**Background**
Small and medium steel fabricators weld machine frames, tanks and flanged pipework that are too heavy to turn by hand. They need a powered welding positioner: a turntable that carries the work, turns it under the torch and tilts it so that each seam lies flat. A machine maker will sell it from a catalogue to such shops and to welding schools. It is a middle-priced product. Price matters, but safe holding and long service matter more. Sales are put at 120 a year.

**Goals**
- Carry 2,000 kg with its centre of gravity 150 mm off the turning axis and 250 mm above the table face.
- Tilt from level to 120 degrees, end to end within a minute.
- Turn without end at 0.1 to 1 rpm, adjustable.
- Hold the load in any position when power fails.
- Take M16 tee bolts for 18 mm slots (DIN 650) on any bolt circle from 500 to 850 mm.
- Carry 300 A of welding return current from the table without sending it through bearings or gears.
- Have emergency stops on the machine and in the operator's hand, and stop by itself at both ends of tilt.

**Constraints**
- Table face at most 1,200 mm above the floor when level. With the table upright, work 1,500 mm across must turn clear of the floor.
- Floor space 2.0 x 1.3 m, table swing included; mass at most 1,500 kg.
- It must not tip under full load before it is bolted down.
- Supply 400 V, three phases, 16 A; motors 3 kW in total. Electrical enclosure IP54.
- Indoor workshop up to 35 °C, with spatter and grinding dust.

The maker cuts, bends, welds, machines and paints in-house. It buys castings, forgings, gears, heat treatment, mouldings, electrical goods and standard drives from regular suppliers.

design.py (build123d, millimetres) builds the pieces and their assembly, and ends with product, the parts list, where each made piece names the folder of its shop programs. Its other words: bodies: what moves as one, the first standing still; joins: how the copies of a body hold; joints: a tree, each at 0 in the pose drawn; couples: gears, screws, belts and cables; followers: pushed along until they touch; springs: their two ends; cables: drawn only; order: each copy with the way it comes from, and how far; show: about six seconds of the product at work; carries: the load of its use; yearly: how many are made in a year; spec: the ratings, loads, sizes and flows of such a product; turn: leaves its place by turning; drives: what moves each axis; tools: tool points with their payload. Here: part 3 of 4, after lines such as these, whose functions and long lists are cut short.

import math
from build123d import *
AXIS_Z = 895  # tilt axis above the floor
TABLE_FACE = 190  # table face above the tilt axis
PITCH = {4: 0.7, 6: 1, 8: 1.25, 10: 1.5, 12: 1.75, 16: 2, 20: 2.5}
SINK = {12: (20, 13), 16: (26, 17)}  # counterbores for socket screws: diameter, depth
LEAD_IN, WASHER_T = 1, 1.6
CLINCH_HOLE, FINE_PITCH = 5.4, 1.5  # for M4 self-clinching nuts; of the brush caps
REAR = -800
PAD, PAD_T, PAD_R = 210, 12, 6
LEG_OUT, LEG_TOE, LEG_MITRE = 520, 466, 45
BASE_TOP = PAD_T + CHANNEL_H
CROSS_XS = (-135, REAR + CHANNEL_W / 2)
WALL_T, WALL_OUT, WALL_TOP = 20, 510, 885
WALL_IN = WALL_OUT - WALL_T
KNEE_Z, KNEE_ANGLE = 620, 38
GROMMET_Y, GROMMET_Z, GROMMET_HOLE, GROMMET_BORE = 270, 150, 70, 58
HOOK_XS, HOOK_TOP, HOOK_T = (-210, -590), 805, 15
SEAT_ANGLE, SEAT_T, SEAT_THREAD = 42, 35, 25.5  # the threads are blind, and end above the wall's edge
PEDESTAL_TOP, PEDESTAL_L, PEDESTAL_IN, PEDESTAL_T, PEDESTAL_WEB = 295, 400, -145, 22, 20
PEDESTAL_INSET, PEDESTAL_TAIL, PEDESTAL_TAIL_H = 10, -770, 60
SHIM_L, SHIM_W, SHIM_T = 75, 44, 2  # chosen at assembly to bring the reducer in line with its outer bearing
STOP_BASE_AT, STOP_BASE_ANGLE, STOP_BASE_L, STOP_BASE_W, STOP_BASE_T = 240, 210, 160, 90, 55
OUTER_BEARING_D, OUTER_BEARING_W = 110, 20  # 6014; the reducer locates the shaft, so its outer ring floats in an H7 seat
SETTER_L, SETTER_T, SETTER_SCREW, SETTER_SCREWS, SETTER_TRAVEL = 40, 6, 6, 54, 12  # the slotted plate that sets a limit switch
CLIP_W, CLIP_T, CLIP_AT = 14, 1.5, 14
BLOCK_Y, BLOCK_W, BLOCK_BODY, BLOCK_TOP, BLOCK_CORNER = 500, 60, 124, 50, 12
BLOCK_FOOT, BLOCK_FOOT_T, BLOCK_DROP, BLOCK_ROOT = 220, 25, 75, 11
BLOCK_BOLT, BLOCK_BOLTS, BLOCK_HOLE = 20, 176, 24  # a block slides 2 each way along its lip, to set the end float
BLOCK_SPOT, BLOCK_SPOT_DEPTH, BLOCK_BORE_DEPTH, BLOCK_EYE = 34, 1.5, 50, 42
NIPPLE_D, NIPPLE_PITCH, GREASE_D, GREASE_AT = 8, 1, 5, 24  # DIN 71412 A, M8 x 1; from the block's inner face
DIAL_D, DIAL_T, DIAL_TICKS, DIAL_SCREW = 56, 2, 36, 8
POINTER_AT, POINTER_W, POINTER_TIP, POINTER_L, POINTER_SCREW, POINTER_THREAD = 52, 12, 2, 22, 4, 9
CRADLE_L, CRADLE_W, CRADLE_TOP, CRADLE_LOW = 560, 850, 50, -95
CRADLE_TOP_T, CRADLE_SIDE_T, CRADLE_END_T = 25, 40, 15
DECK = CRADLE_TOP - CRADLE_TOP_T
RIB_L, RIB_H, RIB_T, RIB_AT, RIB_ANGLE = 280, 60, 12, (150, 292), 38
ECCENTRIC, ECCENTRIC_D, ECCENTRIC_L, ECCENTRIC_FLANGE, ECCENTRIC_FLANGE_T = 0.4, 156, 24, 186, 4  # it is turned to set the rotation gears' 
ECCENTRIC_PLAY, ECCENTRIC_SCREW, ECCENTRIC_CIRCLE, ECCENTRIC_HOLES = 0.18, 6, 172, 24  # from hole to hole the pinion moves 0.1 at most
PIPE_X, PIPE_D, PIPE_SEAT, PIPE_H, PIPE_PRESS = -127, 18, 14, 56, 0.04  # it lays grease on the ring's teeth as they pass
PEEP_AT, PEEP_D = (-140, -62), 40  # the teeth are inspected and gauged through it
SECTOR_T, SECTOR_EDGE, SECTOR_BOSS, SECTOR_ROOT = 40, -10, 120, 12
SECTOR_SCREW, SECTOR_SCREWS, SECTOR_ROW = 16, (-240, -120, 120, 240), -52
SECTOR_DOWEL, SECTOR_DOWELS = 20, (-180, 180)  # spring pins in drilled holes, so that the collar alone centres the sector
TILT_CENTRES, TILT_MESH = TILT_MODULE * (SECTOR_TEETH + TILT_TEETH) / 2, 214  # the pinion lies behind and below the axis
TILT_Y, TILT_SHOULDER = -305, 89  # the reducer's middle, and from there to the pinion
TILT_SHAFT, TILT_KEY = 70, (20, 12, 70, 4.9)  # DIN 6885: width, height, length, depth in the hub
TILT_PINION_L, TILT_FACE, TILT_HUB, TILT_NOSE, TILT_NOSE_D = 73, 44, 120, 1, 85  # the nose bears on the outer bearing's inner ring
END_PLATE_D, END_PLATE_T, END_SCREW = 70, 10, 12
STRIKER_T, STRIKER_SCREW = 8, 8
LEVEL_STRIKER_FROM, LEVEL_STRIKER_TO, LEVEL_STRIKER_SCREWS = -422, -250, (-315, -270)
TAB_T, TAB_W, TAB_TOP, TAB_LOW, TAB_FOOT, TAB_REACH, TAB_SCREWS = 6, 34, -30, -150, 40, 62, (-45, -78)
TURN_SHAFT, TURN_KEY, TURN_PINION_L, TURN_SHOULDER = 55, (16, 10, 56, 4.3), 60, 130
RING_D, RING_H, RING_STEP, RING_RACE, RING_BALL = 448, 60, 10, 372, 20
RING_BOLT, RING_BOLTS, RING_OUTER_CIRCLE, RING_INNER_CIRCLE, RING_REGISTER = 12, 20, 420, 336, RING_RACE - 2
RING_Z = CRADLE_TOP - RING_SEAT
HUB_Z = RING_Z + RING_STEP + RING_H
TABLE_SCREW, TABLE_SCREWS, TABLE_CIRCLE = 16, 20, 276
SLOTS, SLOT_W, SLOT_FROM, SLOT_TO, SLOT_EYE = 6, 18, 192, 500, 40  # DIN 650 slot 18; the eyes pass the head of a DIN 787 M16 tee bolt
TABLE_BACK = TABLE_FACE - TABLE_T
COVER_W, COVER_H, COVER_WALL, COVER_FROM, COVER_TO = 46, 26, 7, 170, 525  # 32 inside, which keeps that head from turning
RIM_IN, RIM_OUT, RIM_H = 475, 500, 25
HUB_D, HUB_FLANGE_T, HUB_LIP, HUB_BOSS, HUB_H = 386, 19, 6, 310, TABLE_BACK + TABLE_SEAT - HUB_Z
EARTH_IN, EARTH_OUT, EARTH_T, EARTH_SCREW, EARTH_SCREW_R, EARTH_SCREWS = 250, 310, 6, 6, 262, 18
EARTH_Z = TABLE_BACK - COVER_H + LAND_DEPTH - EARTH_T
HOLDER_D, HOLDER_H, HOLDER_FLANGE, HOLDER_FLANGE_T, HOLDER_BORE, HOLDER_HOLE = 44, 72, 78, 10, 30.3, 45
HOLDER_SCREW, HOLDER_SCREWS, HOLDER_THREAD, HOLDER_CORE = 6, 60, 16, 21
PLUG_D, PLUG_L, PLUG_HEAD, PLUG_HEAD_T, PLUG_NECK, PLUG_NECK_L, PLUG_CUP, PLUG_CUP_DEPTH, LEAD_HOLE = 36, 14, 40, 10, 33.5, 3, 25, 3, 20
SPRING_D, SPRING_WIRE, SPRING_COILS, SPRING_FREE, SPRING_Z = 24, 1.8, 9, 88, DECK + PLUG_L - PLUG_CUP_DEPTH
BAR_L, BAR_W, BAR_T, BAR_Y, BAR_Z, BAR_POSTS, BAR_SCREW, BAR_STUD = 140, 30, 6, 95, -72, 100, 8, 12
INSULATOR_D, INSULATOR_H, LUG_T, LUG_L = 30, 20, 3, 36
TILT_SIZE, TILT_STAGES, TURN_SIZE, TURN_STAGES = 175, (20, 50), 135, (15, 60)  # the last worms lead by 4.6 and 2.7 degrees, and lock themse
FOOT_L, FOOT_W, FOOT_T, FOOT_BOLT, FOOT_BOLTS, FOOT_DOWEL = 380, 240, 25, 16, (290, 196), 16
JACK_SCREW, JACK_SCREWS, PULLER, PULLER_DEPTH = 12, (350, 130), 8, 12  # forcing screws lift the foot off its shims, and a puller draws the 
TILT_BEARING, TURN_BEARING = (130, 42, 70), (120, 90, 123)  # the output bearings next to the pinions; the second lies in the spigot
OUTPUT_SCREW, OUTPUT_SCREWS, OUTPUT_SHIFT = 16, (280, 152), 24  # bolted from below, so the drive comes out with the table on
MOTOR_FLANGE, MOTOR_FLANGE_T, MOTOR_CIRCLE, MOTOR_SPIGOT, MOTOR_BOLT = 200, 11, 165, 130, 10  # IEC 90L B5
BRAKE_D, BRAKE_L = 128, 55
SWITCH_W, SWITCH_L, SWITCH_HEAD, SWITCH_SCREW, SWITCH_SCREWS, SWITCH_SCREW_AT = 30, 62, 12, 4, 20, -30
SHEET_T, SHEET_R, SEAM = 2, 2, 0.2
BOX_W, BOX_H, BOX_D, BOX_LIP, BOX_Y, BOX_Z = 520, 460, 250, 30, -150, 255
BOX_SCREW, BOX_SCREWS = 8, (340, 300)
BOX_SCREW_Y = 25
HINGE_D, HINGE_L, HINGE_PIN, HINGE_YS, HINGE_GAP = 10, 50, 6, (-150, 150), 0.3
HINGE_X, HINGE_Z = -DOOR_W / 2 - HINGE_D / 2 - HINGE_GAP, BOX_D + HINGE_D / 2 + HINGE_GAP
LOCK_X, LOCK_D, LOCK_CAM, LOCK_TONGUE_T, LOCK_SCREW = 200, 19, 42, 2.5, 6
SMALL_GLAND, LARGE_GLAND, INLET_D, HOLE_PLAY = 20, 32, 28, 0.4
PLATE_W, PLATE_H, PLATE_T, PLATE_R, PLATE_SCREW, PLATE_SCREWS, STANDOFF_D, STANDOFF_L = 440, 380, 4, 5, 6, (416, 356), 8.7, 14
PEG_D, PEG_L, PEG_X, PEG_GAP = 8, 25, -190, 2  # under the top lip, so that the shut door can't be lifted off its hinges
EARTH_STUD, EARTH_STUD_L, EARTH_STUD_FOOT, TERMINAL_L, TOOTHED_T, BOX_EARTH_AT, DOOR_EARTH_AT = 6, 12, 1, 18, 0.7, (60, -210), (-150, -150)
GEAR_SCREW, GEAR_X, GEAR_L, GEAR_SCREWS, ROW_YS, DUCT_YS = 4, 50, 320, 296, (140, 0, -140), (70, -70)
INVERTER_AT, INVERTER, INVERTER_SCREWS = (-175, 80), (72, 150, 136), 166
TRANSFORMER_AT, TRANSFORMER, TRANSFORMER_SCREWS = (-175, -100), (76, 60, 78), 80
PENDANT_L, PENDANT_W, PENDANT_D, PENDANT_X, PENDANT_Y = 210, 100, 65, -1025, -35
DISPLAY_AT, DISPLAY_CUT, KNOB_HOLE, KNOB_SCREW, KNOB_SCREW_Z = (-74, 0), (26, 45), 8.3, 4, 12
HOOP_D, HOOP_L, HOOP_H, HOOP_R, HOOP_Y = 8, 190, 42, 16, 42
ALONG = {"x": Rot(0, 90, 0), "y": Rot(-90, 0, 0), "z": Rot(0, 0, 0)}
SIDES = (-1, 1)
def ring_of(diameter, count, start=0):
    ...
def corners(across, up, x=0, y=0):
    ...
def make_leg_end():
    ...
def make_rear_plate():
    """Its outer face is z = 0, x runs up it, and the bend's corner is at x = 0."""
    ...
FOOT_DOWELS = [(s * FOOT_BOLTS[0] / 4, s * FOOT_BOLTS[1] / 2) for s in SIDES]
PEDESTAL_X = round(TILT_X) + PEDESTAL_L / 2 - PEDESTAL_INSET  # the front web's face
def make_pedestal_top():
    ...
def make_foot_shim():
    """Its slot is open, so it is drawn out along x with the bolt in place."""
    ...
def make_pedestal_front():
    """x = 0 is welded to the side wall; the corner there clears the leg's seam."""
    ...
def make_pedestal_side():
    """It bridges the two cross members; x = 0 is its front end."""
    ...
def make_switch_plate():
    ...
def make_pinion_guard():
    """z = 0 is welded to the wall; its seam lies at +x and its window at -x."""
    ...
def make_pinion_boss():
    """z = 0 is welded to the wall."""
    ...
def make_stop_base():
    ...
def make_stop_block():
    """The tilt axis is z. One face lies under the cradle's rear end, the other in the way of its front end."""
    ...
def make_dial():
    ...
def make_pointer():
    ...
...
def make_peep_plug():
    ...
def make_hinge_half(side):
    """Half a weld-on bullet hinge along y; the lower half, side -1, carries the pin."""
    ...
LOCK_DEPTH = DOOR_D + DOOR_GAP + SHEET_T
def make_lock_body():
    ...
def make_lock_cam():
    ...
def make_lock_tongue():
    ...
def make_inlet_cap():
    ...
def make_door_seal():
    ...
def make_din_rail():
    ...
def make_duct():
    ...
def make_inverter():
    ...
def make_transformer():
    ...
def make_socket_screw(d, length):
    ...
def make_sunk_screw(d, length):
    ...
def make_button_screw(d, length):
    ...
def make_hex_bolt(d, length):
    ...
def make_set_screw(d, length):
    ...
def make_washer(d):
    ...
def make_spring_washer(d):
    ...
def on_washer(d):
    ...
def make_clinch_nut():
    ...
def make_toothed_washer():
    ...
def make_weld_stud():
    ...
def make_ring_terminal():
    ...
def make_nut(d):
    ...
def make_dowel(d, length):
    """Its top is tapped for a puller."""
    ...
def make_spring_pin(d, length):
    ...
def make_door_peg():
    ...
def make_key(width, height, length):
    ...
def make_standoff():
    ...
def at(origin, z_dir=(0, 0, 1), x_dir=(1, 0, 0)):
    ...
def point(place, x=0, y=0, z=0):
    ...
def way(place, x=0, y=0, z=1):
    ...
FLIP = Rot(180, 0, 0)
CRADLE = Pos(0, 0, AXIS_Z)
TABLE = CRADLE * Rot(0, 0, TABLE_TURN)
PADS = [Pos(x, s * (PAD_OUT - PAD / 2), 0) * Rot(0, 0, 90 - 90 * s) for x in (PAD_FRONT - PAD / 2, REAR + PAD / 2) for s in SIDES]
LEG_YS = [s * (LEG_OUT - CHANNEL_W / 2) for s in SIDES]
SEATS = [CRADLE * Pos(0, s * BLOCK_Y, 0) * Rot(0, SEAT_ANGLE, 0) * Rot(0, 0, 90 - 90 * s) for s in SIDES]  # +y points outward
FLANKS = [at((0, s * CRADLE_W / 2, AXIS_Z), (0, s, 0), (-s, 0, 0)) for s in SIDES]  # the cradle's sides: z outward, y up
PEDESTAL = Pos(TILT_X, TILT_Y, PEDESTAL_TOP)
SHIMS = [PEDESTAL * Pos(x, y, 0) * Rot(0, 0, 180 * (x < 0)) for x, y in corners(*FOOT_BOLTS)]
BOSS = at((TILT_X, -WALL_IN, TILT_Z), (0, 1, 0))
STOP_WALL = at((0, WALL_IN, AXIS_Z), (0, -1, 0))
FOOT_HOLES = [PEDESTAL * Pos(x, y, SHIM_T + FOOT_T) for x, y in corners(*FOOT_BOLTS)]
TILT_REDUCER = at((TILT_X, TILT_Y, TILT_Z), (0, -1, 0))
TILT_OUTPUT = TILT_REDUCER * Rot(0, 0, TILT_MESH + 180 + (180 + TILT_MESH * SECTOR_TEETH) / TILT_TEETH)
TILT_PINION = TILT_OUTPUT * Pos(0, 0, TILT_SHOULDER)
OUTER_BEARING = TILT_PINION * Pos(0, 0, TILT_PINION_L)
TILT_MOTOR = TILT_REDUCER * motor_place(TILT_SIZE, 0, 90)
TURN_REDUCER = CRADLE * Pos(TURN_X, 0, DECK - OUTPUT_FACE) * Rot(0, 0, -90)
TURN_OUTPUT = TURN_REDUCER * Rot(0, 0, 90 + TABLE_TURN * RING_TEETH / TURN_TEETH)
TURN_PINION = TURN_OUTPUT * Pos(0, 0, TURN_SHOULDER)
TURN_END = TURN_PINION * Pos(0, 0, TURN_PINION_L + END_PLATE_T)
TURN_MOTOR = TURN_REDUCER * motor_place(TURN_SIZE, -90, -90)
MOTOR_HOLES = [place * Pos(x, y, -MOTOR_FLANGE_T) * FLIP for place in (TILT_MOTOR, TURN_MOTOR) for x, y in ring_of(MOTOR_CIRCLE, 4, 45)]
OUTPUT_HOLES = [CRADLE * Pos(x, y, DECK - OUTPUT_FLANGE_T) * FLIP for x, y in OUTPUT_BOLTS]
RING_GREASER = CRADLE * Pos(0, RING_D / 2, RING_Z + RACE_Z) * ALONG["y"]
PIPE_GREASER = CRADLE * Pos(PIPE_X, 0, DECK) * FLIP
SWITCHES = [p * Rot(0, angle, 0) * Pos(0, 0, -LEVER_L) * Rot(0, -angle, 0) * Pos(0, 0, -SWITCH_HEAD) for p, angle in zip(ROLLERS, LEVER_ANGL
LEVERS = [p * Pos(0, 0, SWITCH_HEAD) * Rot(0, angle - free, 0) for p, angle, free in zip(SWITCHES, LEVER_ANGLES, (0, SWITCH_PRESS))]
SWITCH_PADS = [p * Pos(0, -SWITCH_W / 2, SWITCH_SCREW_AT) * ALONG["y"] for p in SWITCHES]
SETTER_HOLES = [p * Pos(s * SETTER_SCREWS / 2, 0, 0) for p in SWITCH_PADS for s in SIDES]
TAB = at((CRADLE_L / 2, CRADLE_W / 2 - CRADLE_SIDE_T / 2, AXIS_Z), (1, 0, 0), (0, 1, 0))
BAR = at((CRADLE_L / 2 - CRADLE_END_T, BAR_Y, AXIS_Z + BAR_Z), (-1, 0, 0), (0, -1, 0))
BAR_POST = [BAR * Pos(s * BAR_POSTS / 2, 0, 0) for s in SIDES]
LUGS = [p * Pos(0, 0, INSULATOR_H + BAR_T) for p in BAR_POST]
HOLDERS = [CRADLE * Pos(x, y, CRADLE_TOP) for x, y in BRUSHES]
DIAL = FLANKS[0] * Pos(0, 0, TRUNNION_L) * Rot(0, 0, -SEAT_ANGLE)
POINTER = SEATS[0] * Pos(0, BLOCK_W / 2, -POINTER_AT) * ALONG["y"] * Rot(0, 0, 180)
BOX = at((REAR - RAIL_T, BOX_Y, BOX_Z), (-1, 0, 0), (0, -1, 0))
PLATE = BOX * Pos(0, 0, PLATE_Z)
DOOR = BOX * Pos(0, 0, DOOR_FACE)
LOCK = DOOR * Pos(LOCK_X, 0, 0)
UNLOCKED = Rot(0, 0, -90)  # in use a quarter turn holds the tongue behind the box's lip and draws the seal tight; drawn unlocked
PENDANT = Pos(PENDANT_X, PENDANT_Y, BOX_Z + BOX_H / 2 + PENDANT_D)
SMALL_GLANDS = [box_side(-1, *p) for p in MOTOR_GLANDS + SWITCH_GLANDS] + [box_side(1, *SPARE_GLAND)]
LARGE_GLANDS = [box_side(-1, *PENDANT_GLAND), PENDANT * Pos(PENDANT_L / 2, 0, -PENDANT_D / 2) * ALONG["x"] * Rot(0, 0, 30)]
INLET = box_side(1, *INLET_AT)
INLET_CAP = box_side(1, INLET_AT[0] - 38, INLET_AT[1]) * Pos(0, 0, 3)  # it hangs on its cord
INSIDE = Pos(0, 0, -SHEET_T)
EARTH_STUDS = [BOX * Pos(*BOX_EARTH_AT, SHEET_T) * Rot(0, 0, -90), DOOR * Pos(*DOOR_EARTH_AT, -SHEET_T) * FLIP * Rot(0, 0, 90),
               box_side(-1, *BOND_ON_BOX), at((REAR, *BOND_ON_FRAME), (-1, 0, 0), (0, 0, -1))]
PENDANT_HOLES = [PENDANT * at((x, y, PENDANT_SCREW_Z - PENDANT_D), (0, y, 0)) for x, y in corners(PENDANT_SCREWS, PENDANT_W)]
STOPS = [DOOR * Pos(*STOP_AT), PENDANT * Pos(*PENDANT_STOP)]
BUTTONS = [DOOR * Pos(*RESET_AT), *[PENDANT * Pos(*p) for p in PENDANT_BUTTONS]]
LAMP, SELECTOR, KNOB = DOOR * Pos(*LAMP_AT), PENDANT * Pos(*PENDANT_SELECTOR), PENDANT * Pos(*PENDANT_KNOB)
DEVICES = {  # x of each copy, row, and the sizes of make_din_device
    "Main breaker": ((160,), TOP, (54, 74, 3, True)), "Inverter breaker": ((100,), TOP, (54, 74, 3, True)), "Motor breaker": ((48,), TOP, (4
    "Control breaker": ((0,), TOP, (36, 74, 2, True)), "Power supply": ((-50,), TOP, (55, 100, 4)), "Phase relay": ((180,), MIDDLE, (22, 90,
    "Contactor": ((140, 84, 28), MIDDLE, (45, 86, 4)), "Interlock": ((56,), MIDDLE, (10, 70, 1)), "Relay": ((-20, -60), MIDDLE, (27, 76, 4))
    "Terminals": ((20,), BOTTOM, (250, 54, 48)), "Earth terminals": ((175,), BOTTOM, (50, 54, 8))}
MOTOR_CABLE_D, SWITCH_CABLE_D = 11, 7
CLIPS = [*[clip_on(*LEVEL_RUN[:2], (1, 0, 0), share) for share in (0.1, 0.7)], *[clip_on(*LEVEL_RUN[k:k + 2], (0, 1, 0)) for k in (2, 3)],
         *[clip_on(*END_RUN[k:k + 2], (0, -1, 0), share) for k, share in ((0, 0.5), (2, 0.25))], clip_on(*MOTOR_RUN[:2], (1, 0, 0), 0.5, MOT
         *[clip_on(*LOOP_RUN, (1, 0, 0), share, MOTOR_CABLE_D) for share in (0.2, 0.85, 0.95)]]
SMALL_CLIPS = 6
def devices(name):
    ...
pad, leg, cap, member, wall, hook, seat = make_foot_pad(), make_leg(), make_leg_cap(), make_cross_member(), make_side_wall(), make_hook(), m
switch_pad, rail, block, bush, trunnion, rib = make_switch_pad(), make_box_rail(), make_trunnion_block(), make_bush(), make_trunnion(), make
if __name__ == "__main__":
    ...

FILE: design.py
    cover, segment, holder, brush_cap, spring, hoop = make_slot_cover(), make_rim_segment(), make_brush_holder(), make_brush_cap(), make_brush_spring(), make_pendant_hoop()
    shim, switch_plate, leg_end, box_end = make_foot_shim(), make_switch_plate(), make_leg_end(), make_box_top()
    housing, input_worm, second_worm, operator, contacts = make_motor_housing(), make_reducer_input(), make_reducer_second(), make_operator(), make_contacts()
    ring_screw, table_screw, sector_screw, block_screw = make_socket_screw(RING_BOLT, 65), make_socket_screw(TABLE_SCREW, 30), make_socket_screw(SECTOR_SCREW, 45), make_socket_screw(BLOCK_BOLT, 45)
    output_screw, motor_bolt, foot_bolt, small_screw = make_hex_bolt(OUTPUT_SCREW, 40), make_hex_bolt(MOTOR_BOLT, 25), make_hex_bolt(FOOT_BOLT, 50), make_button_screw(GEAR_SCREW, 6)
    hub_screw, earth_screw = make_socket_screw(RING_BOLT, 25), make_sunk_screw(EARTH_SCREW, 12)
    assembly = Compound(children=[
        *[place * pad for place in PADS],  # Foot pad
        *[Pos(0, y, BASE_TOP) * FLIP * leg for y in LEG_YS],  # Leg
        *[Pos(LEG_TOE, y, PAD_T) * Rot(0, 90 - LEG_MITRE, 0) * cap for y in LEG_YS],  # Leg cap
        *[at((REAR, y, PAD_T), (1, 0, 0), (0, 1, 0)) * leg_end for y in LEG_YS],  # Leg end
        *[Pos(x, 0, BASE_TOP) * Rot(0, 0, 90) * FLIP * member for x in CROSS_XS],  # Cross member
        *[at((0, y, 0), (0, -1, 0)) * wall for y in (-WALL_IN, WALL_OUT)],  # Side wall
        at((REAR, 0, KNEE_Z), (1, 0, 0), (0, 0, 1)) * make_rear_plate(),  # Rear plate-1
        *[at((x - s * HOOK_T / 2, s * WALL_OUT, HOOK_TOP), (s, 0, 0), (0, s, 0)) * hook for s in SIDES for x in HOOK_XS],  # Hook
        *[CRADLE * Rot(0, SEAT_ANGLE, 0) * Pos(0, s * BLOCK_Y, -BLOCK_DROP) * seat for s in SIDES],  # Bearing seat
        PEDESTAL * make_pedestal_top(),  # Pedestal top-1
        at((PEDESTAL_X - PEDESTAL_WEB, -WALL_IN, BASE_TOP), (1, 0, 0), (0, 1, 0)) * make_pedestal_front(),  # Pedestal front-1
        at((PEDESTAL_X - PEDESTAL_WEB, PEDESTAL_IN - PEDESTAL_INSET, BASE_TOP), (0, -1, 0)) * make_pedestal_side(),  # Pedestal side-1
        *[place * Pos(0, 0, -SETTER_T) * switch_pad for place in SWITCH_PADS],  # Switch pad
        *[BOX * Pos(s * BOX_SCREWS[0] / 2, BOX_SCREW_Y, 0) * rail for s in SIDES],  # Box rail
        BOSS * make_pinion_boss(),  # Pinion boss-1
        BOSS * Rot(0, 0, -TILT_MESH) * make_pinion_guard(),  # Pinion guard-1
        STOP_WALL * Rot(0, 0, STOP_BASE_ANGLE) * Pos(STOP_BASE_AT, 0, 0) * make_stop_base(),  # Stop base-1
        STOP_WALL * Pos(0, 0, STOP_BASE_T) * make_stop_block(),  # Stop block-1
        at((REAR, GROMMET_Y, GROMMET_Z), (1, 0, 0), (0, 0, 1)) * make_grommet(),  # Grommet-1
        *[place * make_weld_stud() for place in CLIPS],  # Clip stud
        *[place * make_cable_clip(SWITCH_CABLE_D) for place in CLIPS[:SMALL_CLIPS]],  # Small cable clip
        *[place * make_cable_clip(MOTOR_CABLE_D) for place in CLIPS[SMALL_CLIPS:]],  # Large cable clip
        *[place * Pos(0, 0, EARTH_STUD_FOOT + 2 * CLIP_T) * make_nut(EARTH_STUD) for place in CLIPS],  # Clip nut
        *[place * shim for place in SHIMS],  # Foot shim

        TILT_REDUCER * make_tilt_reducer_case(),  # Tilt reducer case-1
        TILT_MOTOR * input_worm,  # Tilt reducer input-1
        TILT_REDUCER * Pos(0, -TILT_SIZE, 0) * second_worm,  # Tilt reducer second-1
        TILT_OUTPUT * make_reducer_output(TILT_SIZE, TILT_SHAFT, TILT_SHOULDER, TILT_BEARING, TILT_KEY, TILT_PINION_L, OUTER_BEARING_W),  # Tilt reducer output-1
        TILT_MOTOR * housing,  # Tilt motor housing-1
        TILT_MOTOR * make_motor_brake(),  # Tilt motor brake-1
        TILT_MOTOR * make_motor_cowl(BRAKE_L),  # Tilt motor cowl-1
        TILT_MOTOR * make_motor_shaft(BRAKE_L),  # Tilt motor shaft-1
        *[place * make_spring_washer(MOTOR_BOLT) for place in MOTOR_HOLES],  # Motor washer
        *[place * on_washer(MOTOR_BOLT) * motor_bolt for place in MOTOR_HOLES],  # Motor bolt
        *[place * make_spring_washer(FOOT_BOLT) for place in FOOT_HOLES],  # Foot washer
        *[place * on_washer(FOOT_BOLT) * foot_bolt for place in FOOT_HOLES],  # Foot bolt
        *[PEDESTAL * Pos(x, y, SHIM_T + FOOT_T) * make_dowel(FOOT_DOWEL, 45) for x, y in FOOT_DOWELS],  # Foot dowel
        *[TILT_PINION * place * make_key(*TILT_KEY[:3]) for place in key_places(TILT_SHAFT, TILT_KEY, TILT_PINION_L)],  # Tilt key
        TILT_PINION * make_tilt_pinion(),  # Tilt pinion-1
        OUTER_BEARING * make_bearing_ring(inner=True),  # Pinion bearing inner-1
        OUTER_BEARING * make_bearing_ring(inner=False),  # Pinion bearing outer-1
        *[place * switch_plate for place in SWITCH_PADS],  # Switch plate
        *[place * make_washer(SETTER_SCREW) for place in SETTER_HOLES],  # Setting washer
        *[place * Pos(0, 0, WASHER_T) * make_socket_screw(SETTER_SCREW, 16) for place in SETTER_HOLES],  # Setting screw
        *[place * make_switch_body() for place in SWITCHES],  # Limit switch body
        *[place * make_switch_lever() for place in LEVERS],  # Limit switch lever
        *[place * Pos(s * SWITCH_SCREWS / 2, 0, SWITCH_W) * make_socket_screw(SWITCH_SCREW, 35) for place in SWITCH_PADS for s in SIDES],  # Switch screw
        *[place * block for place in SEATS],  # Trunnion block
        *[place * at((0, -BLOCK_W / 2, 0), (0, -1, 0), (0, 0, 1)) * bush for place in SEATS],  # Bush
        *[place * make_nipple() for place in (*[seat_at * Pos(0, GREASE_AT - BLOCK_W / 2, BLOCK_TOP) for seat_at in SEATS], RING_GREASER, PIPE_GREASER)],  # Grease nipple
        *[place * Pos(s * BLOCK_BOLTS / 2, 0, BLOCK_FOOT_T - BLOCK_DROP - BLOCK_SPOT_DEPTH) * block_screw for place in SEATS for s in SIDES],  # Block screw
        POINTER * make_pointer(),  # Pointer-1
        POINTER * Pos(0, 0, DIAL_T) * make_button_screw(POINTER_SCREW, 8),  # Pointer screw-1
        DIAL * make_dial(),  # Dial-1
        DIAL * Pos(0, 0, DIAL_T) * make_button_screw(DIAL_SCREW, 12),  # Dial screw-1
        CRADLE * Pos(0, 0, CRADLE_TOP) * make_cradle_top(),  # Cradle top-1
        CRADLE * Pos(*ECCENTRIC_AT, CRADLE_TOP) * make_eccentric_bush(),  # Eccentric bush-1
        *[CRADLE * Pos(x, y, CRADLE_TOP + ECCENTRIC_FLANGE_T) * make_socket_screw(ECCENTRIC_SCREW, 16) for x, y in ECCENTRIC_BOLTS],  # Eccentric screw
        CRADLE * Pos(PIPE_X, 0, CRADLE_TOP) * make_grease_pipe(),  # Grease pipe-1
        CRADLE * Pos(*PEEP_AT, DECK) * make_peep_plug(),  # Inspection plug-1
        FLANKS[0] * make_cradle_gear_side(),  # Cradle gear side-1
        FLANKS[1] * make_cradle_plain_side(),  # Cradle plain side-1
        at((CRADLE_L / 2 - CRADLE_END_T, 0, AXIS_Z), (1, 0, 0), (0, 1, 0)) * make_cradle_front(),  # Cradle front-1
        at((-CRADLE_L / 2, 0, AXIS_Z), (1, 0, 0), (0, 1, 0)) * make_cradle_rear(),  # Cradle rear-1
        *[CRADLE * Pos(i * RIB_AT[0], j * RIB_AT[1], DECK) * Rot(0, 0, -i * j * RIB_ANGLE) * Rot(90, 0, 0) * rib for i in SIDES for j in SIDES],  # Cradle rib
        *[place * trunnion for place in FLANKS],  # Trunnion
        FLANKS[0] * make_sector(),  # Sector-1
        *[FLANKS[0] * Pos(x, SECTOR_ROW, -30) * make_spring_pin(SECTOR_DOWEL, 60) for x in SECTOR_DOWELS],  # Sector dowel
        *[FLANKS[0] * Pos(x, SECTOR_ROW, SECTOR_T - SINK[SECTOR_SCREW][1]) * sector_screw for x in SECTOR_SCREWS],  # Sector screw
        CRADLE * Pos(0, -(CRADLE_W + SECTOR_T) / 2, SECTOR_EDGE) * make_level_striker(),  # Level striker-1
        *[CRADLE * Pos(x, -(CRADLE_W + SECTOR_T) / 2, SECTOR_EDGE + STRIKER_T) * make_sunk_screw(STRIKER_SCREW, 20) for x in LEVEL_STRIKER_SCREWS],  # Striker screw
        TAB * make_end_striker(),  # End striker-1
        *[TAB * Pos(0, y, TAB_T) * make_spring_washer(STRIKER_SCREW) for y in TAB_SCREWS],  # Striker washer
        *[TAB * Pos(0, y, TAB_T) * on_washer(STRIKER_SCREW) * make_hex_bolt(STRIKER_SCREW, 20) for y in TAB_SCREWS],  # Striker bolt
        TURN_REDUCER * make_turn_reducer_case(),  # Turn reducer case-1
        TURN_MOTOR * input_worm,  # Turn reducer input-1
        TURN_REDUCER * Pos(0, -TURN_SIZE, 0) * second_worm,  # Turn reducer second-1
        TURN_OUTPUT * make_reducer_output(TURN_SIZE, TURN_SHAFT, TURN_SHOULDER, TURN_BEARING, TURN_KEY, TURN_PINION_L),  # Turn reducer output-1
        TURN_MOTOR * housing,  # Turn motor housing-1
        TURN_MOTOR * make_motor_brake(),  # Turn motor brake-1
        TURN_MOTOR * make_motor_cowl(BRAKE_L),  # Turn motor cowl-1
        TURN_MOTOR * make_motor_shaft(BRAKE_L),  # Turn motor shaft-1
        *[place * make_spring_washer(OUTPUT_SCREW) for place in OUTPUT_HOLES],  # Reducer washer
        *[place * on_washer(OUTPUT_SCREW) * output_screw for place in OUTPUT_HOLES],  # Reducer bolt
        *[TURN_PINION * place * make_key(*TURN_KEY[:3]) for place in key_places(TURN_SHAFT, TURN_KEY, TURN_PINION_L)],  # Turn key
        TURN_PINION * make_turn_pinion(),  # Turn pinion-1
        TURN_END * make_end_plate(),  # End plate-1
        TURN_END * make_sunk_screw(END_SCREW, 25),  # End screw-1
        CRADLE * Pos(0, 0, RING_Z) * make_outer_ring(),  # Slewing ring outer-1
        TABLE * Pos(0, 0, RING_Z) * make_inner_ring(),  # Slewing ring inner-1
        *[CRADLE * Pos(x, y, RING_Z + RING_H - SINK[RING_BOLT][1]) * ring_screw for x, y in OUTER_BOLTS],  # Ring screw
        TABLE * Pos(0, 0, HUB_Z) * make_hub(),  # Hub-1
        *[TABLE * Pos(x, y, HUB_Z + HUB_FLANGE_T - SINK[RING_BOLT][1]) * hub_screw for x, y in INNER_BOLTS],  # Hub screw
        TABLE * Pos(0, 0, HUB_Z + HUB_H) * make_centre_spigot(),  # Centre spigot-1
        TABLE * Pos(0, 0, TABLE_FACE) * make_faceplate(),  # Faceplate-1
        *[TABLE * Rot(0, 0, 360 * k / SLOTS) * Pos(0, 0, TABLE_BACK - COVER_H) * cover for k in range(SLOTS)],  # Slot cover
        *[TABLE * Rot(0, 0, 360 * k / SLOTS) * Pos(0, 0, TABLE_BACK - RIM_H) * segment for k in range(SLOTS)],  # Rim segment
        *[TABLE * Pos(x, y, TABLE_FACE - SINK[TABLE_SCREW][1]) * table_screw for x, y in TABLE_BOLTS],  # Table screw
        TABLE * Pos(0, 0, EARTH_Z) * FLIP * make_earth_ring(),  # Earth ring-1
        *[TABLE * Pos(x, y, EARTH_Z) * FLIP * earth_screw for x, y in EARTH_BOLTS],  # Earth ring screw
        *[place * holder for place in HOLDERS],  # Brush holder
        *[CRADLE * Pos(x, y, CRADLE_TOP + HOLDER_FLANGE_T) * make_washer(HOLDER_SCREW) for x, y in HOLDER_BOLTS],  # Holder washer
        *[CRADLE * Pos(x, y, CRADLE_TOP + HOLDER_FLANGE_T + WASHER_T) * make_socket_screw(HOLDER_SCREW, 20) for x, y in HOLDER_BOLTS],  # Holder screw
        *[CRADLE * Pos(x, y, DECK) * brush_cap for x, y in BRUSHES],  # Brush cap
        *[CRADLE * Pos(x, y, SPRING_Z) * spring for x, y in BRUSHES],  # Brush spring
        *[CRADLE * Pos(x, y, EARTH_Z) * make_brush() for x, y in BRUSHES],  # Brush
        *[place * make_insulator() for place in BAR_POST],  # Insulator
        BAR * Pos(0, 0, INSULATOR_H) * make_earth_bar(),  # Earth bar-1
        *[place * make_lug() for place in LUGS],  # Cable lug
        *[place * Pos(0, 0, LUG_T) * make_spring_washer(BAR_SCREW) for place in LUGS],  # Lug washer
        *[place * Pos(0, 0, LUG_T) * on_washer(BAR_SCREW) * make_hex_bolt(BAR_SCREW, 20) for place in LUGS],  # Lug bolt
        BAR * Pos(0, 0, INSULATOR_H) * FLIP * make_hex_bolt(BAR_STUD, 30),  # Return stud-1
        BAR * Pos(0, 0, INSULATOR_H + BAR_T) * make_spring_washer(BAR_STUD),  # Return washer-1
        BAR * Pos(0, 0, INSULATOR_H + BAR_T) * on_washer(BAR_STUD) * make_nut(BAR_STUD),  # Return nut-1
        BOX * make_box_shell(),  # Box shell-1
        BOX * at((0, -BOX_H / 2, END_Z), (0, -1, 0), (0, 0, 1)) * box_end,  # Box floor-1
        BOX * at((0, BOX_H / 2, END_Z), (0, 1, 0), (0, 0, 1)) * box_end,  # Box top-1
        *[BOX * Pos(x, y, SHEET_T) * make_spring_washer(BOX_SCREW) for x, y in BOX_BOLTS],  # Box washer
        *[BOX * Pos(x, y, SHEET_T) * on_washer(BOX_SCREW) * make_hex_bolt(BOX_SCREW, 16) for x, y in BOX_BOLTS],  # Box bolt
        *[BOX * Pos(x, y, 0) * make_standoff() for x, y in corners(*PLATE_SCREWS)],  # Standoff
        PLATE * make_mounting_plate(),  # Mounting plate-1
        *[PLATE * Pos(x, y, 0) * make_button_screw(PLATE_SCREW, 10) for x, y in corners(*PLATE_SCREWS)],  # Plate screw
        *[PLATE * Pos(GEAR_X, y, 0) * make_din_rail() for y in ROW_YS],  # Din rail
        *[PLATE * Pos(GEAR_X, y, 0) * make_duct() for y in DUCT_YS],  # Wire duct
        PLATE * Pos(*INVERTER_AT) * make_inverter(),  # Inverter-1
        PLATE * Pos(*TRANSFORMER_AT) * make_transformer(),  # Transformer-1
        *[PLATE * Pos(x, y, z) * small_screw for places, z in ((RAIL_BOLTS, 1), (DUCT_BOLTS, 1.5), (UNIT_BOLTS, 2)) for x, y in places],  # Gear screw
        *devices("Main breaker"),  # Main breaker
        *devices("Inverter breaker"),  # Inverter breaker
        *devices("Motor breaker"),  # Motor breaker
        *devices("Control breaker"),  # Control breaker
        *devices("Power supply"),  # Power supply
        *devices("Phase relay"),  # Phase relay
        *devices("Contactor"),  # Contactor
        *devices("Interlock"),  # Interlock
        *devices("Relay"),  # Relay
        *devices("Terminals"),  # Terminals
        *devices("Earth terminals"),  # Earth terminals
        *[place * make_gland(SMALL_GLAND) for place in SMALL_GLANDS],  # Small gland
        *[place * INSIDE * make_locknut(SMALL_GLAND) for place in SMALL_GLANDS],  # Small gland nut
        *[place * make_gland(LARGE_GLAND) for place in LARGE_GLANDS],  # Large gland
        *[place * INSIDE * make_locknut(LARGE_GLAND) for place in LARGE_GLANDS],  # Large gland nut
        SMALL_GLANDS[-1] * make_gland_plug(),  # Gland plug-1
        INLET * make_inlet(),  # Supply inlet-1
        INLET * INSIDE * make_locknut(INLET_D),  # Supply inlet nut-1
        INLET_CAP * make_inlet_cap(),  # Inlet cap-1
        DOOR * make_door(),  # Door-1
        DOOR * make_door_seal(),  # Door seal-1
        DOOR * Pos(PEG_X, BOX_H / 2 - BOX_LIP - PEG_GAP - PEG_D / 2, -SHEET_T) * FLIP * make_door_peg(),  # Door peg-1
        *[BOX * Pos(HINGE_X, y, HINGE_Z) * make_hinge_half(-1) for y in HINGE_YS],  # Hinge pin half
        *[BOX * Pos(HINGE_X, y, HINGE_Z) * make_hinge_half(1) for y in HINGE_YS],  # Hinge socket half
        *[place * make_weld_stud() for place in EARTH_STUDS],  # Earth stud
        *[place * Pos(0, 0, EARTH_STUD_FOOT) * make_ring_terminal() for place in EARTH_STUDS],  # Earth ring terminal
        *[place * Pos(0, 0, EARTH_STUD_FOOT + 1) * make_toothed_washer() for place in EARTH_STUDS],  # Earth lock washer
        *[place * Pos(0, 0, EARTH_STUD_FOOT + 1 + TOOTHED_T) * make_nut(EARTH_STUD) for place in EARTH_STUDS],  # Earth nut
        LOCK * make_lock_body(),  # Lock body-1
        LOCK * INSIDE * make_locknut(LOCK_D, 4),  # Lock nut-1
        LOCK * UNLOCKED * make_lock_cam(),  # Lock cam-1
        LOCK * UNLOCKED * Pos(0, 0, -LOCK_DEPTH) * make_lock_tongue(),  # Lock tongue-1
        LOCK * Pos(0, 0, -LOCK_DEPTH - LOCK_TONGUE_T) * FLIP * make_button_screw(LOCK_SCREW, 10),  # Lock screw-1
        LAMP * operator,  # Lamp body-1
        LAMP * make_cap(20),  # Lamp lens-1
        LAMP * contacts,  # Lamp terminals-1
        *[place * operator for place in STOPS],  # Emergency stop body
        *[place * make_mushroom() for place in STOPS],  # Emergency stop head
        *[place * contacts for place in STOPS],  # Emergency stop contacts
        *[place * operator for place in BUTTONS],  # Push button body
        *[place * make_cap(13) for place in BUTTONS],  # Push button cap
        *[place * contacts for place in BUTTONS],  # Push button contacts
        PENDANT * make_pendant_case(),  # Pendant case-1
        *[PENDANT * Pos(0, s * HOOP_Y, 0) * hoop for s in SIDES],  # Pendant hoop
        PENDANT * Pos(0, 0, -PENDANT_D) * FLIP * make_pendant_back(),  # Pendant back-1
        *[place * Pos(0, 0, -2 * SHEET_T) * FLIP * make_clinch_nut() for place in PENDANT_HOLES],  # Pendant nut
        *[place * small_screw for place in PENDANT_HOLES],  # Pendant screw
        SELECTOR * operator,  # Selector body-1
        SELECTOR * make_selector_handle(),  # Selector handle-1
        SELECTOR * contacts,  # Selector contacts-1
        KNOB * make_potentiometer(),  # Potentiometer-1
        KNOB * FLIP * make_locknut(8, 2.5),  # Potentiometer nut-1
        KNOB * make_knob(),  # Speed knob-1
        KNOB * Pos(9, 0, KNOB_SCREW_Z) * ALONG["x"] * make_set_screw(KNOB_SCREW, 6),  # Knob screw-1
        PENDANT * Pos(*DISPLAY_AT) * make_display(),  # Speed display-1
    ])


# ---------------------------------------------------------------- the product
def copies(name, last, first=1):
    return [f"{name}-{k}" for k in range(first, last + 1)]


def single(*names):
    return [f"{name}-1" for name in names]


def made(material, finish, *names, **more):
    return {name: {"folder": name.lower().replace(" ", "_"), "material": material, "finish": finish, **more} for name in names}


def bought(name, material, finish, grams, threads=None):
    return {"bought": name, "material": material, "finish": finish, "grams": grams, **({"threads": threads} if threads else {})}


def thread(d, start, end, pitch=None, male=False):
    return {"male": male, "d": d, "pitch": pitch or PITCH[d], "from": list(start), "to": list(end)}


def axial(d, start, end, pitch=None, male=False):
    return [thread(d, (0, 0, start), (0, 0, end), pitch, male)]


def motor_threads(size, swing):
    place = motor_place(size, swing, 0)
    return [thread(MOTOR_BOLT, point(place, x, y), point(place, x, y, 14)) for x, y in ring_of(MOTOR_CIRCLE, 4, 45)]


def reducer(axis, name, grams, case_threads, output_threads=None):
    return {f"{axis} reducer case": bought(name, "cast iron", "#74787a paint", grams[0], case_threads),
            f"{axis} reducer output": bought(name, "steel C45", "steel", grams[1], output_threads),
            f"{axis} reducer second": bought(name, "steel C45", "steel", grams[2]),
            f"{axis} reducer input": bought(name, "steel C45", "steel", grams[3])}


def motor(axis, name):
    return {f"{axis} motor housing": bought(name, "aluminium", "#2b2d30 paint", 10300), f"{axis} motor cowl": bought(name, "mild steel", "#2b2d30 paint", 450),
            f"{axis} motor shaft": bought(name, "steel C45", "steel", 4250)}


def control(name, head, sold_as, finish, back="contacts"):
    return {f"{name} body": bought(sold_as, "zinc", "chrome", 30, axial(22, 0, -14, 1.5, True)), f"{name} {head}": bought(sold_as, "PC", finish, 8),
            f"{name} {back}": bought(sold_as, "PA6", "dark grey plastic", 30, axial(22, -SHEET_T, -14, 1.5))}


def gland(name, d, sold_as, finish):
    return {name: bought(sold_as, "PA6", finish, d // 2, axial(d, 0, -9, 1.5, True)),
            f"{name} nut": bought(f"lock nut M{d} x 1.5", "PA6", finish, 3, axial(d, 0, -6, 1.5))}


def put(names, place=Pos(), travel=100, toward=(0, 0, 1)):
    """They come from that way, seen in place."""
    return {"put": [names] if isinstance(names, str) else list(names), "from": way(place, *toward), "travel": travel}


def first(names):
    return {"put": [names] if isinstance(names, str) else list(names)}


def each(name, places, travel=100, toward=(0, 0, 1), start=1):
    return [put(f"{name}-{k}", place, travel, toward) for k, place in enumerate(places, start)]


def bends(body, corners_, radius, place=Pos()):
    """A cable's points and directions along straights that are joined by arcs."""
    spots = [Vector(point(place, *p)) for p in corners_]
    ways = [(b - a).normalized() for a, b in zip(spots, spots[1:])]
    through = [(spots[0], ways[0])]
    for spot, before, after in zip(spots[1:], ways, ways[1:]):
        turn = math.radians(before.get_angle(after))
        reach = radius * math.tan(turn / 2)
        crown = spot + (after - before).normalized() * radius * (1 / math.cos(turn / 2) - 1)
        through += [(spot - before * reach, before), (crown, (before + after).normalized()), (spot + after * reach, after)]
    through.append((spots[-1], ways[-1]))
    through = [now for now, last in zip(through, [None, *through]) if not last or (now[0] - last[0]).length > 1]
    return [[body, [round(v, 1) for v in spot], [round(v, 3) for v in heading]] for spot, heading in through]


def curve(body, *spots):
    """A cable's points and directions along a smooth curve."""
    spots = [Vector(p) for p in spots]
    ways = [(b - a).normalized() for a, b in zip(spots, spots[1:])]
    return [[body, [round(v, 1) for v in spot], [round(v, 3) for v in (before + after).normalized()]] for spot, before, after in zip(spots, [ways[0], *ways], [*ways, ways[-1]])]


def cable(d, finish, *runs):
    return {"d": d, "finish": finish, "through": [p for run in runs for p in run]}


def wire(d, colour, *corners_, place=PLATE):
    return cable(d, f"{colour} plastic", bends("frame", corners_, 3.3 * d, place))


def ducted(d, colour, start, end, duct, z):
    """From one terminal into a duct, along it, and out to another."""
    middle = [] if start[0] == end[0] else [(start[0], duct, z), (end[0], duct, z)]
    return wire(d, colour, (*start, z), *middle, (*end, z))


def in_box(*corners_):
    return [point(PLATE, *p) for p in corners_]


BLUE, RED, BLACK, GREY = "#1f5fb4 paint", "#d8301a paint", "#1b1b1d paint", "#cfcfcc paint"
MILD, STRUCTURAL, SHEET, STAINLESS = "mild steel S235", "structural steel S355", "steel DC01", "stainless steel 304"
TILT_UNIT, TURN_UNIT = [f"self-locking double worm reducer size {size}, {what}, IEC 90 B5 input, shaft with two keyways, sealed oil filling" for size, what in (
    (TILT_SIZE, "1000:1, 3050 N m, on feet"), (TURN_SIZE, "900:1, 1400 N m, output flange with long bearing neck on taper rollers, 30 kN overhung"))]
MOTOR_UNIT = "three-phase induction motor, IEC frame 90L, flange B5, 1.5 kW, 1420 rpm, 400 V 3.5 A"
BRAKE_MOTOR_UNIT, INVERTER_MOTOR_UNIT = MOTOR_UNIT + ", with spring brake 16 N m, 24 V 30 W", MOTOR_UNIT + ", for inverter duty, with spring brake 8 N m, 24 V 25 W, held at 6 W once lifted, PTC thermistors and a strain-relief gland"
RING_UNIT = "four-point ball slewing ring bearing 448 x 70, hardened inner teeth m6 z48, 60 wide, sealed"
SWITCH_UNIT, BEARING_UNIT = "roller lever limit switch, 2 NC staggered, 24 V 3 A, IP65", "sealed deep groove ball bearing 6014-2RS, 70 x 110 x 20"
HINGE_UNIT, LOCK_UNIT = "weld-on bullet hinge 10 x 50", "quarter-turn cabinet lock M19"
JACK_THREADS = [thread(JACK_SCREW, (x, FOOT_T - FOOT_DROP, z), (x, -FOOT_DROP, z)) for x, z in corners(*JACK_SCREWS)]
TURN_SHAFT_END = TURN_SHOULDER + TURN_PINION_L - 1
SPRING_WASHERS = {"Motor washer": MOTOR_BOLT, "Foot washer": FOOT_BOLT, "Reducer washer": OUTPUT_SCREW, "Striker washer": STRIKER_SCREW, "Lug washer": BAR_SCREW,
                  "Return washer": BAR_STUD, "Box washer": BOX_SCREW}
SWITCHGEAR = {"Main breaker": ("circuit breaker 3-pole C16, 400 V", 350), "Inverter breaker": ("circuit breaker 3-pole C10, 400 V", 350),
              "Motor breaker": ("motor protection breaker 2.5-4 A, 400 V, with auxiliary contact", 300), "Control breaker": ("circuit breaker 2-pole D2, 400 V", 230),
              "Power supply": ("DIN rail power supply 230 V to 24 V 4 A, with power factor correction", 420), "Phase relay": ("phase sequence and failure relay 400 V", 120),
              "Contactor": ("contactor 3-pole 400 V 12 A, coil 24 V, with auxiliary contacts 2 NO 2 NC", 450), "Relay": ("relay 24 V, 4 changeover contacts 5 A, in socket", 90),
              "Interlock": ("mechanical interlock block for a reversing pair", 40),
              "Terminals": ("terminal block row, 48 x 2.5 mm2, 24 A", 390), "Earth terminals": ("earth terminal block row, 8 x 4 mm2", 170)}

SCREWS = {"Motor bolt": "ISO4017 M10x25", "Foot bolt": "ISO4017 M16x50", "End screw": "ISO10642 M12x25", "Switch screw": "ISO4762 M4x35",
          "Block screw": "ISO4762 M20x45", "Pointer screw": "ISO7380 M4x8", "Dial screw": "ISO7380 M8x12", "Hub screw": "ISO4762 M12x25", "Eccentric screw": "ISO4762 M6x16",
          "Sector screw": "ISO4762 M16x45", "Striker screw": "ISO10642 M8x20", "Striker bolt": "ISO4017 M8x20", "Reducer bolt": "ISO4017 M16x40", "Ring screw": "ISO4762 M12x65",
          "Table screw": "ISO4762 M16x30", "Earth ring screw": "ISO10642 M6x12", "Holder screw": "ISO4762 M6x20", "Lug bolt": "ISO4017 M8x20", "Return stud": "ISO4017 M12x30",
          "Return nut": "ISO4032 M12", "Box bolt": "ISO4017 M8x16", "Standoff": "STANDOFF M6x14", "Plate screw": "ISO7380 M6x10", "Gear screw": "ISO7380 M4x6", "Pendant screw": "ISO7380 M4x6",
          "Lock screw": "ISO7380 M6x10", "Holder washer": "ISO7089 M6", "Knob screw": "ISO4026 M4x6", "Earth nut": "ISO4032 M6", "Clip nut": "ISO4032 M6",
          "Setting screw": "ISO4762 M6x16", "Setting washer": "ISO7089 M6", "Pendant nut": "CLINCH M4"}

PIECES = {
    **made(MILD, BLUE, "Foot pad", "Leg", "Leg cap", "Cross member", "Side wall", "Rear plate", "Hook", "Pedestal top", "Pedestal front", "Pedestal side", "Switch pad", "Box rail", "Pinion guard"),
    **made(MILD, BLUE, "Leg end", "Pinion boss", "Stop base", "Stop block"), **made("steel C45", "blackened steel", "Eccentric bush", "Grease pipe"),
    **made(STRUCTURAL, BLACK, "Bearing seat", "Trunnion block"),
    **made(STRUCTURAL, RED, "Cradle top", "Cradle gear side", "Cradle plain side", "Cradle front", "Cradle rear", "Cradle rib"),
    **made("alloy steel 42CrMo4", BLACK, "Sector"), **made(MILD, BLACK, "Level striker"), **made(MILD, "zinc steel", "End striker", "Switch plate"),
    **made("alloy steel 42CrMo4", "steel", "Tilt pinion", "Turn pinion"), **made("steel C45", BLACK, "Trunnion"), **made(MILD, "blackened steel", "End plate"),
    **made("phosphor bronze", "bronze", "Bush"), **made(STAINLESS, "stainless steel", "Dial", "Pointer"),
    **made(STRUCTURAL, "#b8994f oiled steel", "Faceplate"), **made("steel C45", "#b8994f oiled steel", "Centre spigot"),
    **made(MILD, BLACK, "Slot cover", "Rim segment"), **made(STRUCTURAL, BLACK, "Hub"),
    **made("copper", "copper", "Earth ring", "Earth bar"), **made("spring steel", "steel", "Brush spring"),
    **made("phenolic laminate", "#3a2418 plastic", "Brush holder", threads=axial(PLUG_D, -CRADLE_TOP_T, HOLDER_THREAD - CRADLE_TOP_T, FINE_PITCH)),
    **made("phenolic laminate", "#3a2418 plastic", "Brush cap", threads=axial(PLUG_D, PLUG_L, PLUG_NECK_L, FINE_PITCH, True)),
    **made(SHEET, GREY, "Box floor", folder="box_top"),
    **made(SHEET, GREY, "Box shell", "Box top", "Door", "Pendant case", "Pendant back"), **made(MILD, GREY, "Pendant hoop"), **made("galvanised steel DX51D", "zinc steel", "Mounting plate", "Foot shim"),
    **reducer("Tilt", TILT_UNIT, (138000, 40000, 9000, 3000), motor_threads(TILT_SIZE, 0) + JACK_THREADS),
    **reducer("Turn", TURN_UNIT, (62000, 17000, 9000, 3000), motor_threads(TURN_SIZE, -90), axial(END_SCREW, TURN_SHAFT_END, TURN_SHAFT_END - END_THREAD)),
    "Pinion bearing inner": bought(BEARING_UNIT, "bearing steel 100Cr6", "steel", 270), "Pinion bearing outer": bought(BEARING_UNIT, "bearing steel 100Cr6", "steel", 330),
    "Foot dowel": bought("dowel pin with extraction thread, DIN 7979 16 m6 x 45", "steel", "steel", 65, axial(PULLER, 0, -PULLER_DEPTH)),
    "Sector dowel": bought("slotted spring pin ISO 8752 20 x 60, heavy duty", "spring steel", "blackened steel", 90),
    "Inspection plug": bought("push-in sealing plug 40", "rubber NBR", "black rubber", 10), "Door peg": bought("plain weld pin 8 x 25", "mild steel", GREY, 10),
    **motor("Tilt", BRAKE_MOTOR_UNIT), "Tilt motor brake": bought(BRAKE_MOTOR_UNIT, "steel C45", "zinc steel", 3500), **motor("Turn", INVERTER_MOTOR_UNIT),
    "Turn motor brake": bought(INVERTER_MOTOR_UNIT, "steel C45", "zinc steel", 3500),
    "Slewing ring outer": bought(RING_UNIT, "alloy steel 42CrMo4", RED, 20000, [thread(NIPPLE_D, (0, RING_D / 2, RACE_Z), (0, RING_D / 2 - RING_NIPPLE, RACE_Z), NIPPLE_PITCH)]),
    "Slewing ring inner": bought(RING_UNIT, "alloy steel 42CrMo4", "steel", 20500, [thread(RING_BOLT, (x, y, RING_STEP + RING_H), (x, y, RING_STEP + RING_H - RING_THREAD)) for x, y in INNER_BOLTS]),
    "Tilt key": bought("parallel key DIN6885 A 20 x 12 x 70, steel C45", "steel C45", "steel", 125), "Turn key": bought("parallel key DIN6885 A 16 x 10 x 56, steel C45", "steel C45", "steel", 66),
    "Limit switch body": bought(SWITCH_UNIT, "zinc", "light grey paint", 150), "Limit switch lever": bought(SWITCH_UNIT, "stainless steel", "steel", 20),
    "Grease nipple": bought("straight cone-head grease nipple M8 x 1", "steel", "zinc steel", 4, axial(NIPPLE_D, 0, -5.5, NIPPLE_PITCH, True)),
    "Brush": bought("copper-graphite brush 30 x 40, 150 A, with braid", "graphite", "#4a3128 plastic", 130),
    "Insulator": bought("busbar insulator M8, 20 high, male-female", "bakelite", "#8c1c14 plastic", 40, axial(BAR_SCREW, 0, -12, male=True) + axial(BAR_SCREW, INSULATOR_H, INSULATOR_H - 11)),
    "Cable lug": bought("tubular cable lug 35 mm2 M8", "copper", "tin", 14), "Grommet": bought("rubber grommet 70 x 58 for 12 mm plate", "rubber EPDM", "black rubber", 30),
    **{name: bought(sold_as, "PA6", "light grey plastic", grams) for name, (sold_as, grams) in SWITCHGEAR.items()},
    "Inverter": bought("vector inverter 400 V 2.2 kW 5.6 A, with thermistor input and brake relay, to 55 C", "PC", "dark grey plastic", 1300), "Transformer": bought("control transformer 400 V to 230 V 100 VA", "steel", "dark grey paint", 1900),
    "Din rail": bought("top-hat rail EN 60715 35 x 7.5, 320 long", "steel", "zinc steel", 105), "Wire duct": bought("slotted wiring duct 36 x 60, 320 long", "PVC", "grey plastic", 90),
    **gland("Small gland", SMALL_GLAND, "cable gland M20 x 1.5", "white plastic"), **gland("Large gland", LARGE_GLAND, "cable gland M32 x 1.5", "black plastic"),
    "Supply inlet": bought("mains inlet socket, circular M28, 4 poles, 400 V 25 A", "zinc", "nickel", 70, axial(INLET_D, 0, -INLET_DEPTH, 1.5, True)),
    "Supply inlet nut": bought("lock nut M28 x 1.5", "brass", "nickel", 15, axial(INLET_D, 0, -6, 1.5)),
    "Door seal": bought("self-adhesive hollow door seal 10 x 9", "rubber EPDM", "black rubber", 90),
    **{name: bought("flanged weld stud M6 x 12", "mild steel", "copper", 3, axial(EARTH_STUD, EARTH_STUD_FOOT, EARTH_STUD_L, male=True)) for name in ("Earth stud", "Clip stud")},
    **{f"{size} cable clip": bought(f"nylon P-clip {d} mm, M6", "PA6", "black plastic", 2) for size, d in (("Small", SWITCH_CABLE_D), ("Large", MOTOR_CABLE_D))},
    **{name: bought(f"spring lock washer M{d}, DIN 127 B", "spring steel", "zinc steel", {8: 1.6, 10: 2.6, 12: 4, 16: 9}[d]) for name, d in SPRING_WASHERS.items()},
    "Gland plug": bought("blanking plug 13 for a cable gland", "PA6", "white plastic", 3),
    "Earth ring terminal": bought("crimp ring terminal 4 mm2 M6", "copper", "tin", 2), "Earth lock washer": bought("toothed lock washer for M6, 11 x 0.7", "spring steel", "zinc steel", 0.3),
    "Hinge pin half": bought(HINGE_UNIT, "mild steel", GREY, 18), "Hinge socket half": bought(HINGE_UNIT, "mild steel", GREY, 10),
    "Lock body": bought(LOCK_UNIT, "zinc", "chrome", 70, axial(LOCK_D, 0, 0.1 - LOCK_DEPTH, 1, True)), "Lock cam": bought(LOCK_UNIT, "zinc", "chrome", 20, axial(LOCK_SCREW, -LOCK_DEPTH - LOCK_TONGUE_T, 8 - LOCK_DEPTH)),
    "Lock tongue": bought("lock tongue 42 with square hole 8", "steel", "zinc steel", 14), "Inlet cap": bought("dust cap M28 on a cord", "PA6", "black plastic", 6),
    "Lock nut": bought("lock nut M19 x 1", "steel", "zinc steel", 8, axial(LOCK_D, 0, -4, 1)),
    **control("Lamp", "lens", "signal lamp 22 mm, LED 24 V", "#8f1622 plastic", "terminals"),
    **control("Emergency stop", "head", "emergency stop switch 22 mm, latching, 2 NC, 24 V 6 A", "#e03a22 plastic"),
    **control("Push button", "cap", "push button switch 22 mm, 1 NO 1 NC, 24 V 6 A", "#2c7f6c plastic"),
    **control("Selector", "handle", "selector switch 22 mm, 3 positions, 24 V 6 A", "black plastic"),
    "Potentiometer": bought("potentiometer 4k7 linear, 24 mm, shaft 6", "steel", "zinc steel", 25, axial(8, -SHEET_T, 6, 0.75, True)),
    "Potentiometer nut": bought("panel nut M8 x 0.75", "brass", "nickel", 2, axial(8, 0, -2.5, 0.75)), "Speed knob": bought("knob 22 for shaft 6, with brass core and set screw", "ABS", "black plastic", 5, [thread(KNOB_SCREW, (11, 0, KNOB_SCREW_Z), (3, 0, KNOB_SCREW_Z))]),
    "Speed display": bought("snap-in panel meter 0-10 V, 24 V supply", "ABS", "black plastic", 20),
    **{name: {"bought": size} for name, size in SCREWS.items()}}

CRADLE_PLATES = single("Cradle gear side", "Cradle plain side", "Cradle front", "Cradle rear")
BODIES = {
    "frame": single("Side wall"),
    "cradle": [*single("Cradle top", "Sector", "Level striker", "End striker", "Dial", "Dial screw", "Turn reducer case", "Turn motor housing", "Turn motor cowl", "Turn motor brake", "Slewing ring outer",
                       "Earth bar", "Return stud", "Return washer", "Return nut", "Eccentric bush", "Grease pipe", "Inspection plug"), *CRADLE_PLATES,
               *copies("Motor bolt", 8, 5), *copies("Motor washer", 8, 5), *copies("Ring screw", RING_BOLTS), *copies("Grease nipple", 4, 3), *copies("Eccentric screw", 2), *copies("Brush cap", 2),
               *[c for name in ("Cradle rib", "Sector screw", "Reducer bolt", "Reducer washer", "Holder screw", "Holder washer") for c in copies(name, 4)],
               *[c for name in ("Trunnion", "Sector dowel", "Striker screw", "Striker bolt", "Striker washer", "Brush holder", "Brush spring", "Insulator", "Cable lug", "Lug bolt", "Lug washer") for c in copies(name, 2)]],
    "table": [*single("Faceplate", "Slewing ring inner", "Hub", "Centre spigot", "Earth ring"), *copies("Slot cover", SLOTS), *copies("Rim segment", SLOTS),
              *copies("Hub screw", RING_BOLTS), *copies("Table screw", TABLE_SCREWS), *copies("Earth ring screw", len(EARTH_BOLTS))],
    **{name: parts for axis, ends in (("Tilt", ["Pinion bearing inner"]), ("Turn", ["End plate", "End screw"])) for name, parts in (
        (f"{axis.lower()} pinion", [*single(f"{axis} pinion", f"{axis} reducer output", *ends), *copies(f"{axis} key", 2)]),
        (f"{axis.lower()} worm", single(f"{axis} reducer second")), (f"{axis.lower()} rotor", single(f"{axis} motor shaft", f"{axis} reducer input")))},
    "level lever": ["Limit switch lever-1"], "end lever": ["Limit switch lever-2"], "rear brush": ["Brush-1"], "front brush": ["Brush-2"],
    "door": [*single("Door", "Door seal", "Door peg", "Lock body", "Lock nut", "Lamp body", "Lamp lens", "Lamp terminals", "Emergency stop body", "Emergency stop head", "Emergency stop contacts",
                     "Push button body", "Push button cap", "Push button contacts"), *copies("Hinge socket half", 2), "Earth stud-2", "Earth ring terminal-2", "Earth lock washer-2", "Earth nut-2"],
    "lock": single("Lock cam", "Lock tongue", "Lock screw")}


def joined(how, base, *others):
    return [[other, base, how] for other in others]


# Dowels are m6 in H7, spring pins are sprung in, the bearing sits on k6, and clinch parts are squeezed into their sheet; all are drawn at the size of their holes
JOINS = [
    *[join for k in (1, 2) for join in (
        *joined("weld", f"Leg-{k}", f"Foot pad-{k}", f"Foot pad-{k + 2}", f"Leg cap-{k}", f"Leg end-{k}", f"Side wall-{k}", *copies("Cross member", 2)),
        *joined("weld", f"Side wall-{k}", "Rear plate-1", f"Hook-{2 * k - 1}", f"Hook-{2 * k}", f"Bearing seat-{k}", f"Switch pad-{k}"),
        [f"Box rail-{k}", "Rear plate-1", "weld"], [f"Foot dowel-{k}", "Pedestal top-1", "press"],
        [f"Bush-{k}", f"Trunnion block-{k}", "press"],
        [f"Trunnion-{k}", CRADLE_PLATES[k - 1], "press"], [f"Trunnion-{k}", CRADLE_PLATES[k - 1], "weld"], [f"Sector dowel-{k}", "Cradle gear side-1", "press"],
        *joined("weld", CRADLE_PLATES[k - 1], "Cradle front-1", "Cradle rear-1"),
        [f"Hinge pin half-{k}", "Box shell-1", "weld"], [f"Hinge socket half-{k}", "Door-1", "weld"], [f"Pendant hoop-{k}", "Pendant case-1", "weld"])],
    ["Rear plate-1", "Cross member-2", "weld"], *joined("weld", "Pedestal front-1", *single("Cross member", "Leg", "Pedestal top")), *joined("weld", "Pedestal side-1", "Pedestal top-1", "Pedestal front-1", "Cross member-2"),
    *joined("weld", "Side wall-1", *single("Pedestal front", "Pedestal top", "Pinion boss", "Pinion guard")), *joined("weld", "Stop base-1", "Side wall-2", "Stop block-1"),
    ["Pinion bearing inner-1", "Tilt reducer output-1", "press"], *joined("press", "Cradle top-1", "Grease pipe-1", "Inspection plug-1"),
    *joined("weld", "Cradle top-1", *CRADLE_PLATES, *copies("Cradle rib", 4)),
    *joined("weld", "Faceplate-1", *copies("Slot cover", SLOTS), *copies("Rim segment", SLOTS)), ["Centre spigot-1", "Hub-1", "press"],
    *joined("press", "Box shell-1", *copies("Standoff", 4)), *joined("press", "Pendant back-1", *copies("Pendant nut", 4)),
    ["Door seal-1", "Door-1", "glue"],
    ["Gland plug-1", "Small gland-5", "press"],  # the gland's cap nut squeezes its seal round the plug
    ["Pendant back-1", "Box top-1", "rests"],  # the pendant lies loose on its coiled cable; here it lies on the box within the coil
    *[[copy, f"Din rail-{ROW_YS.index(row) + 1}", "snap"] for name, (xs, row, _) in DEVICES.items() for copy in copies(name, len(xs))],
    *joined("weld", "Box shell-1", "Box floor-1", "Box top-1", "Earth stud-1", "Earth stud-3"), *joined("weld", "Door-1", "Earth stud-2", "Door peg-1"),
    *joined("weld", "Rear plate-1", "Earth stud-4", *copies("Clip stud", 2), *copies("Clip stud", len(CLIPS), SMALL_CLIPS + 1)), *[[f"Clip stud-{n}", f"Side wall-{k}", "weld"] for k in (1, 2) for n in (2 * k + 1, 2 * k + 2)],
    ["Speed display-1", "Pendant case-1", "snap"]]


def hinge(name, on, moves, place, axis=(0, 0, 1), **more):
    return {"name": name, "type": "hinge", "on": on, "moves": moves, "at": point(place), "axis": way(place, *axis), **more}


def slide(name, on, place, travel):
    return {"name": name, "type": "slide", "on": on, "moves": name, "at": point(place), "axis": way(place), "range": travel}


def drive_train(axis, on, case, motor_at, size):
    return [hinge(f"{axis} pinion", on, f"{axis} pinion", case), hinge(f"{axis} worm", on, f"{axis} worm", case * Pos(0, -size, 0), (1, 0, 0)),
            hinge(f"{axis} rotor", on, f"{axis} rotor", motor_at)]


def worm_stages(axis, stages):
    unit = f"{axis.capitalize()} reducer"
    return [{"follows": f"{axis} worm", "drive": f"{axis} pinion", "ratio": stages[1], "between": single(f"{unit} second", f"{unit} output"), "unit": True},
            {"follows": f"{axis} rotor", "drive": f"{axis} worm", "ratio": stages[0], "between": single(f"{unit} input", f"{unit} second"), "unit": True}]
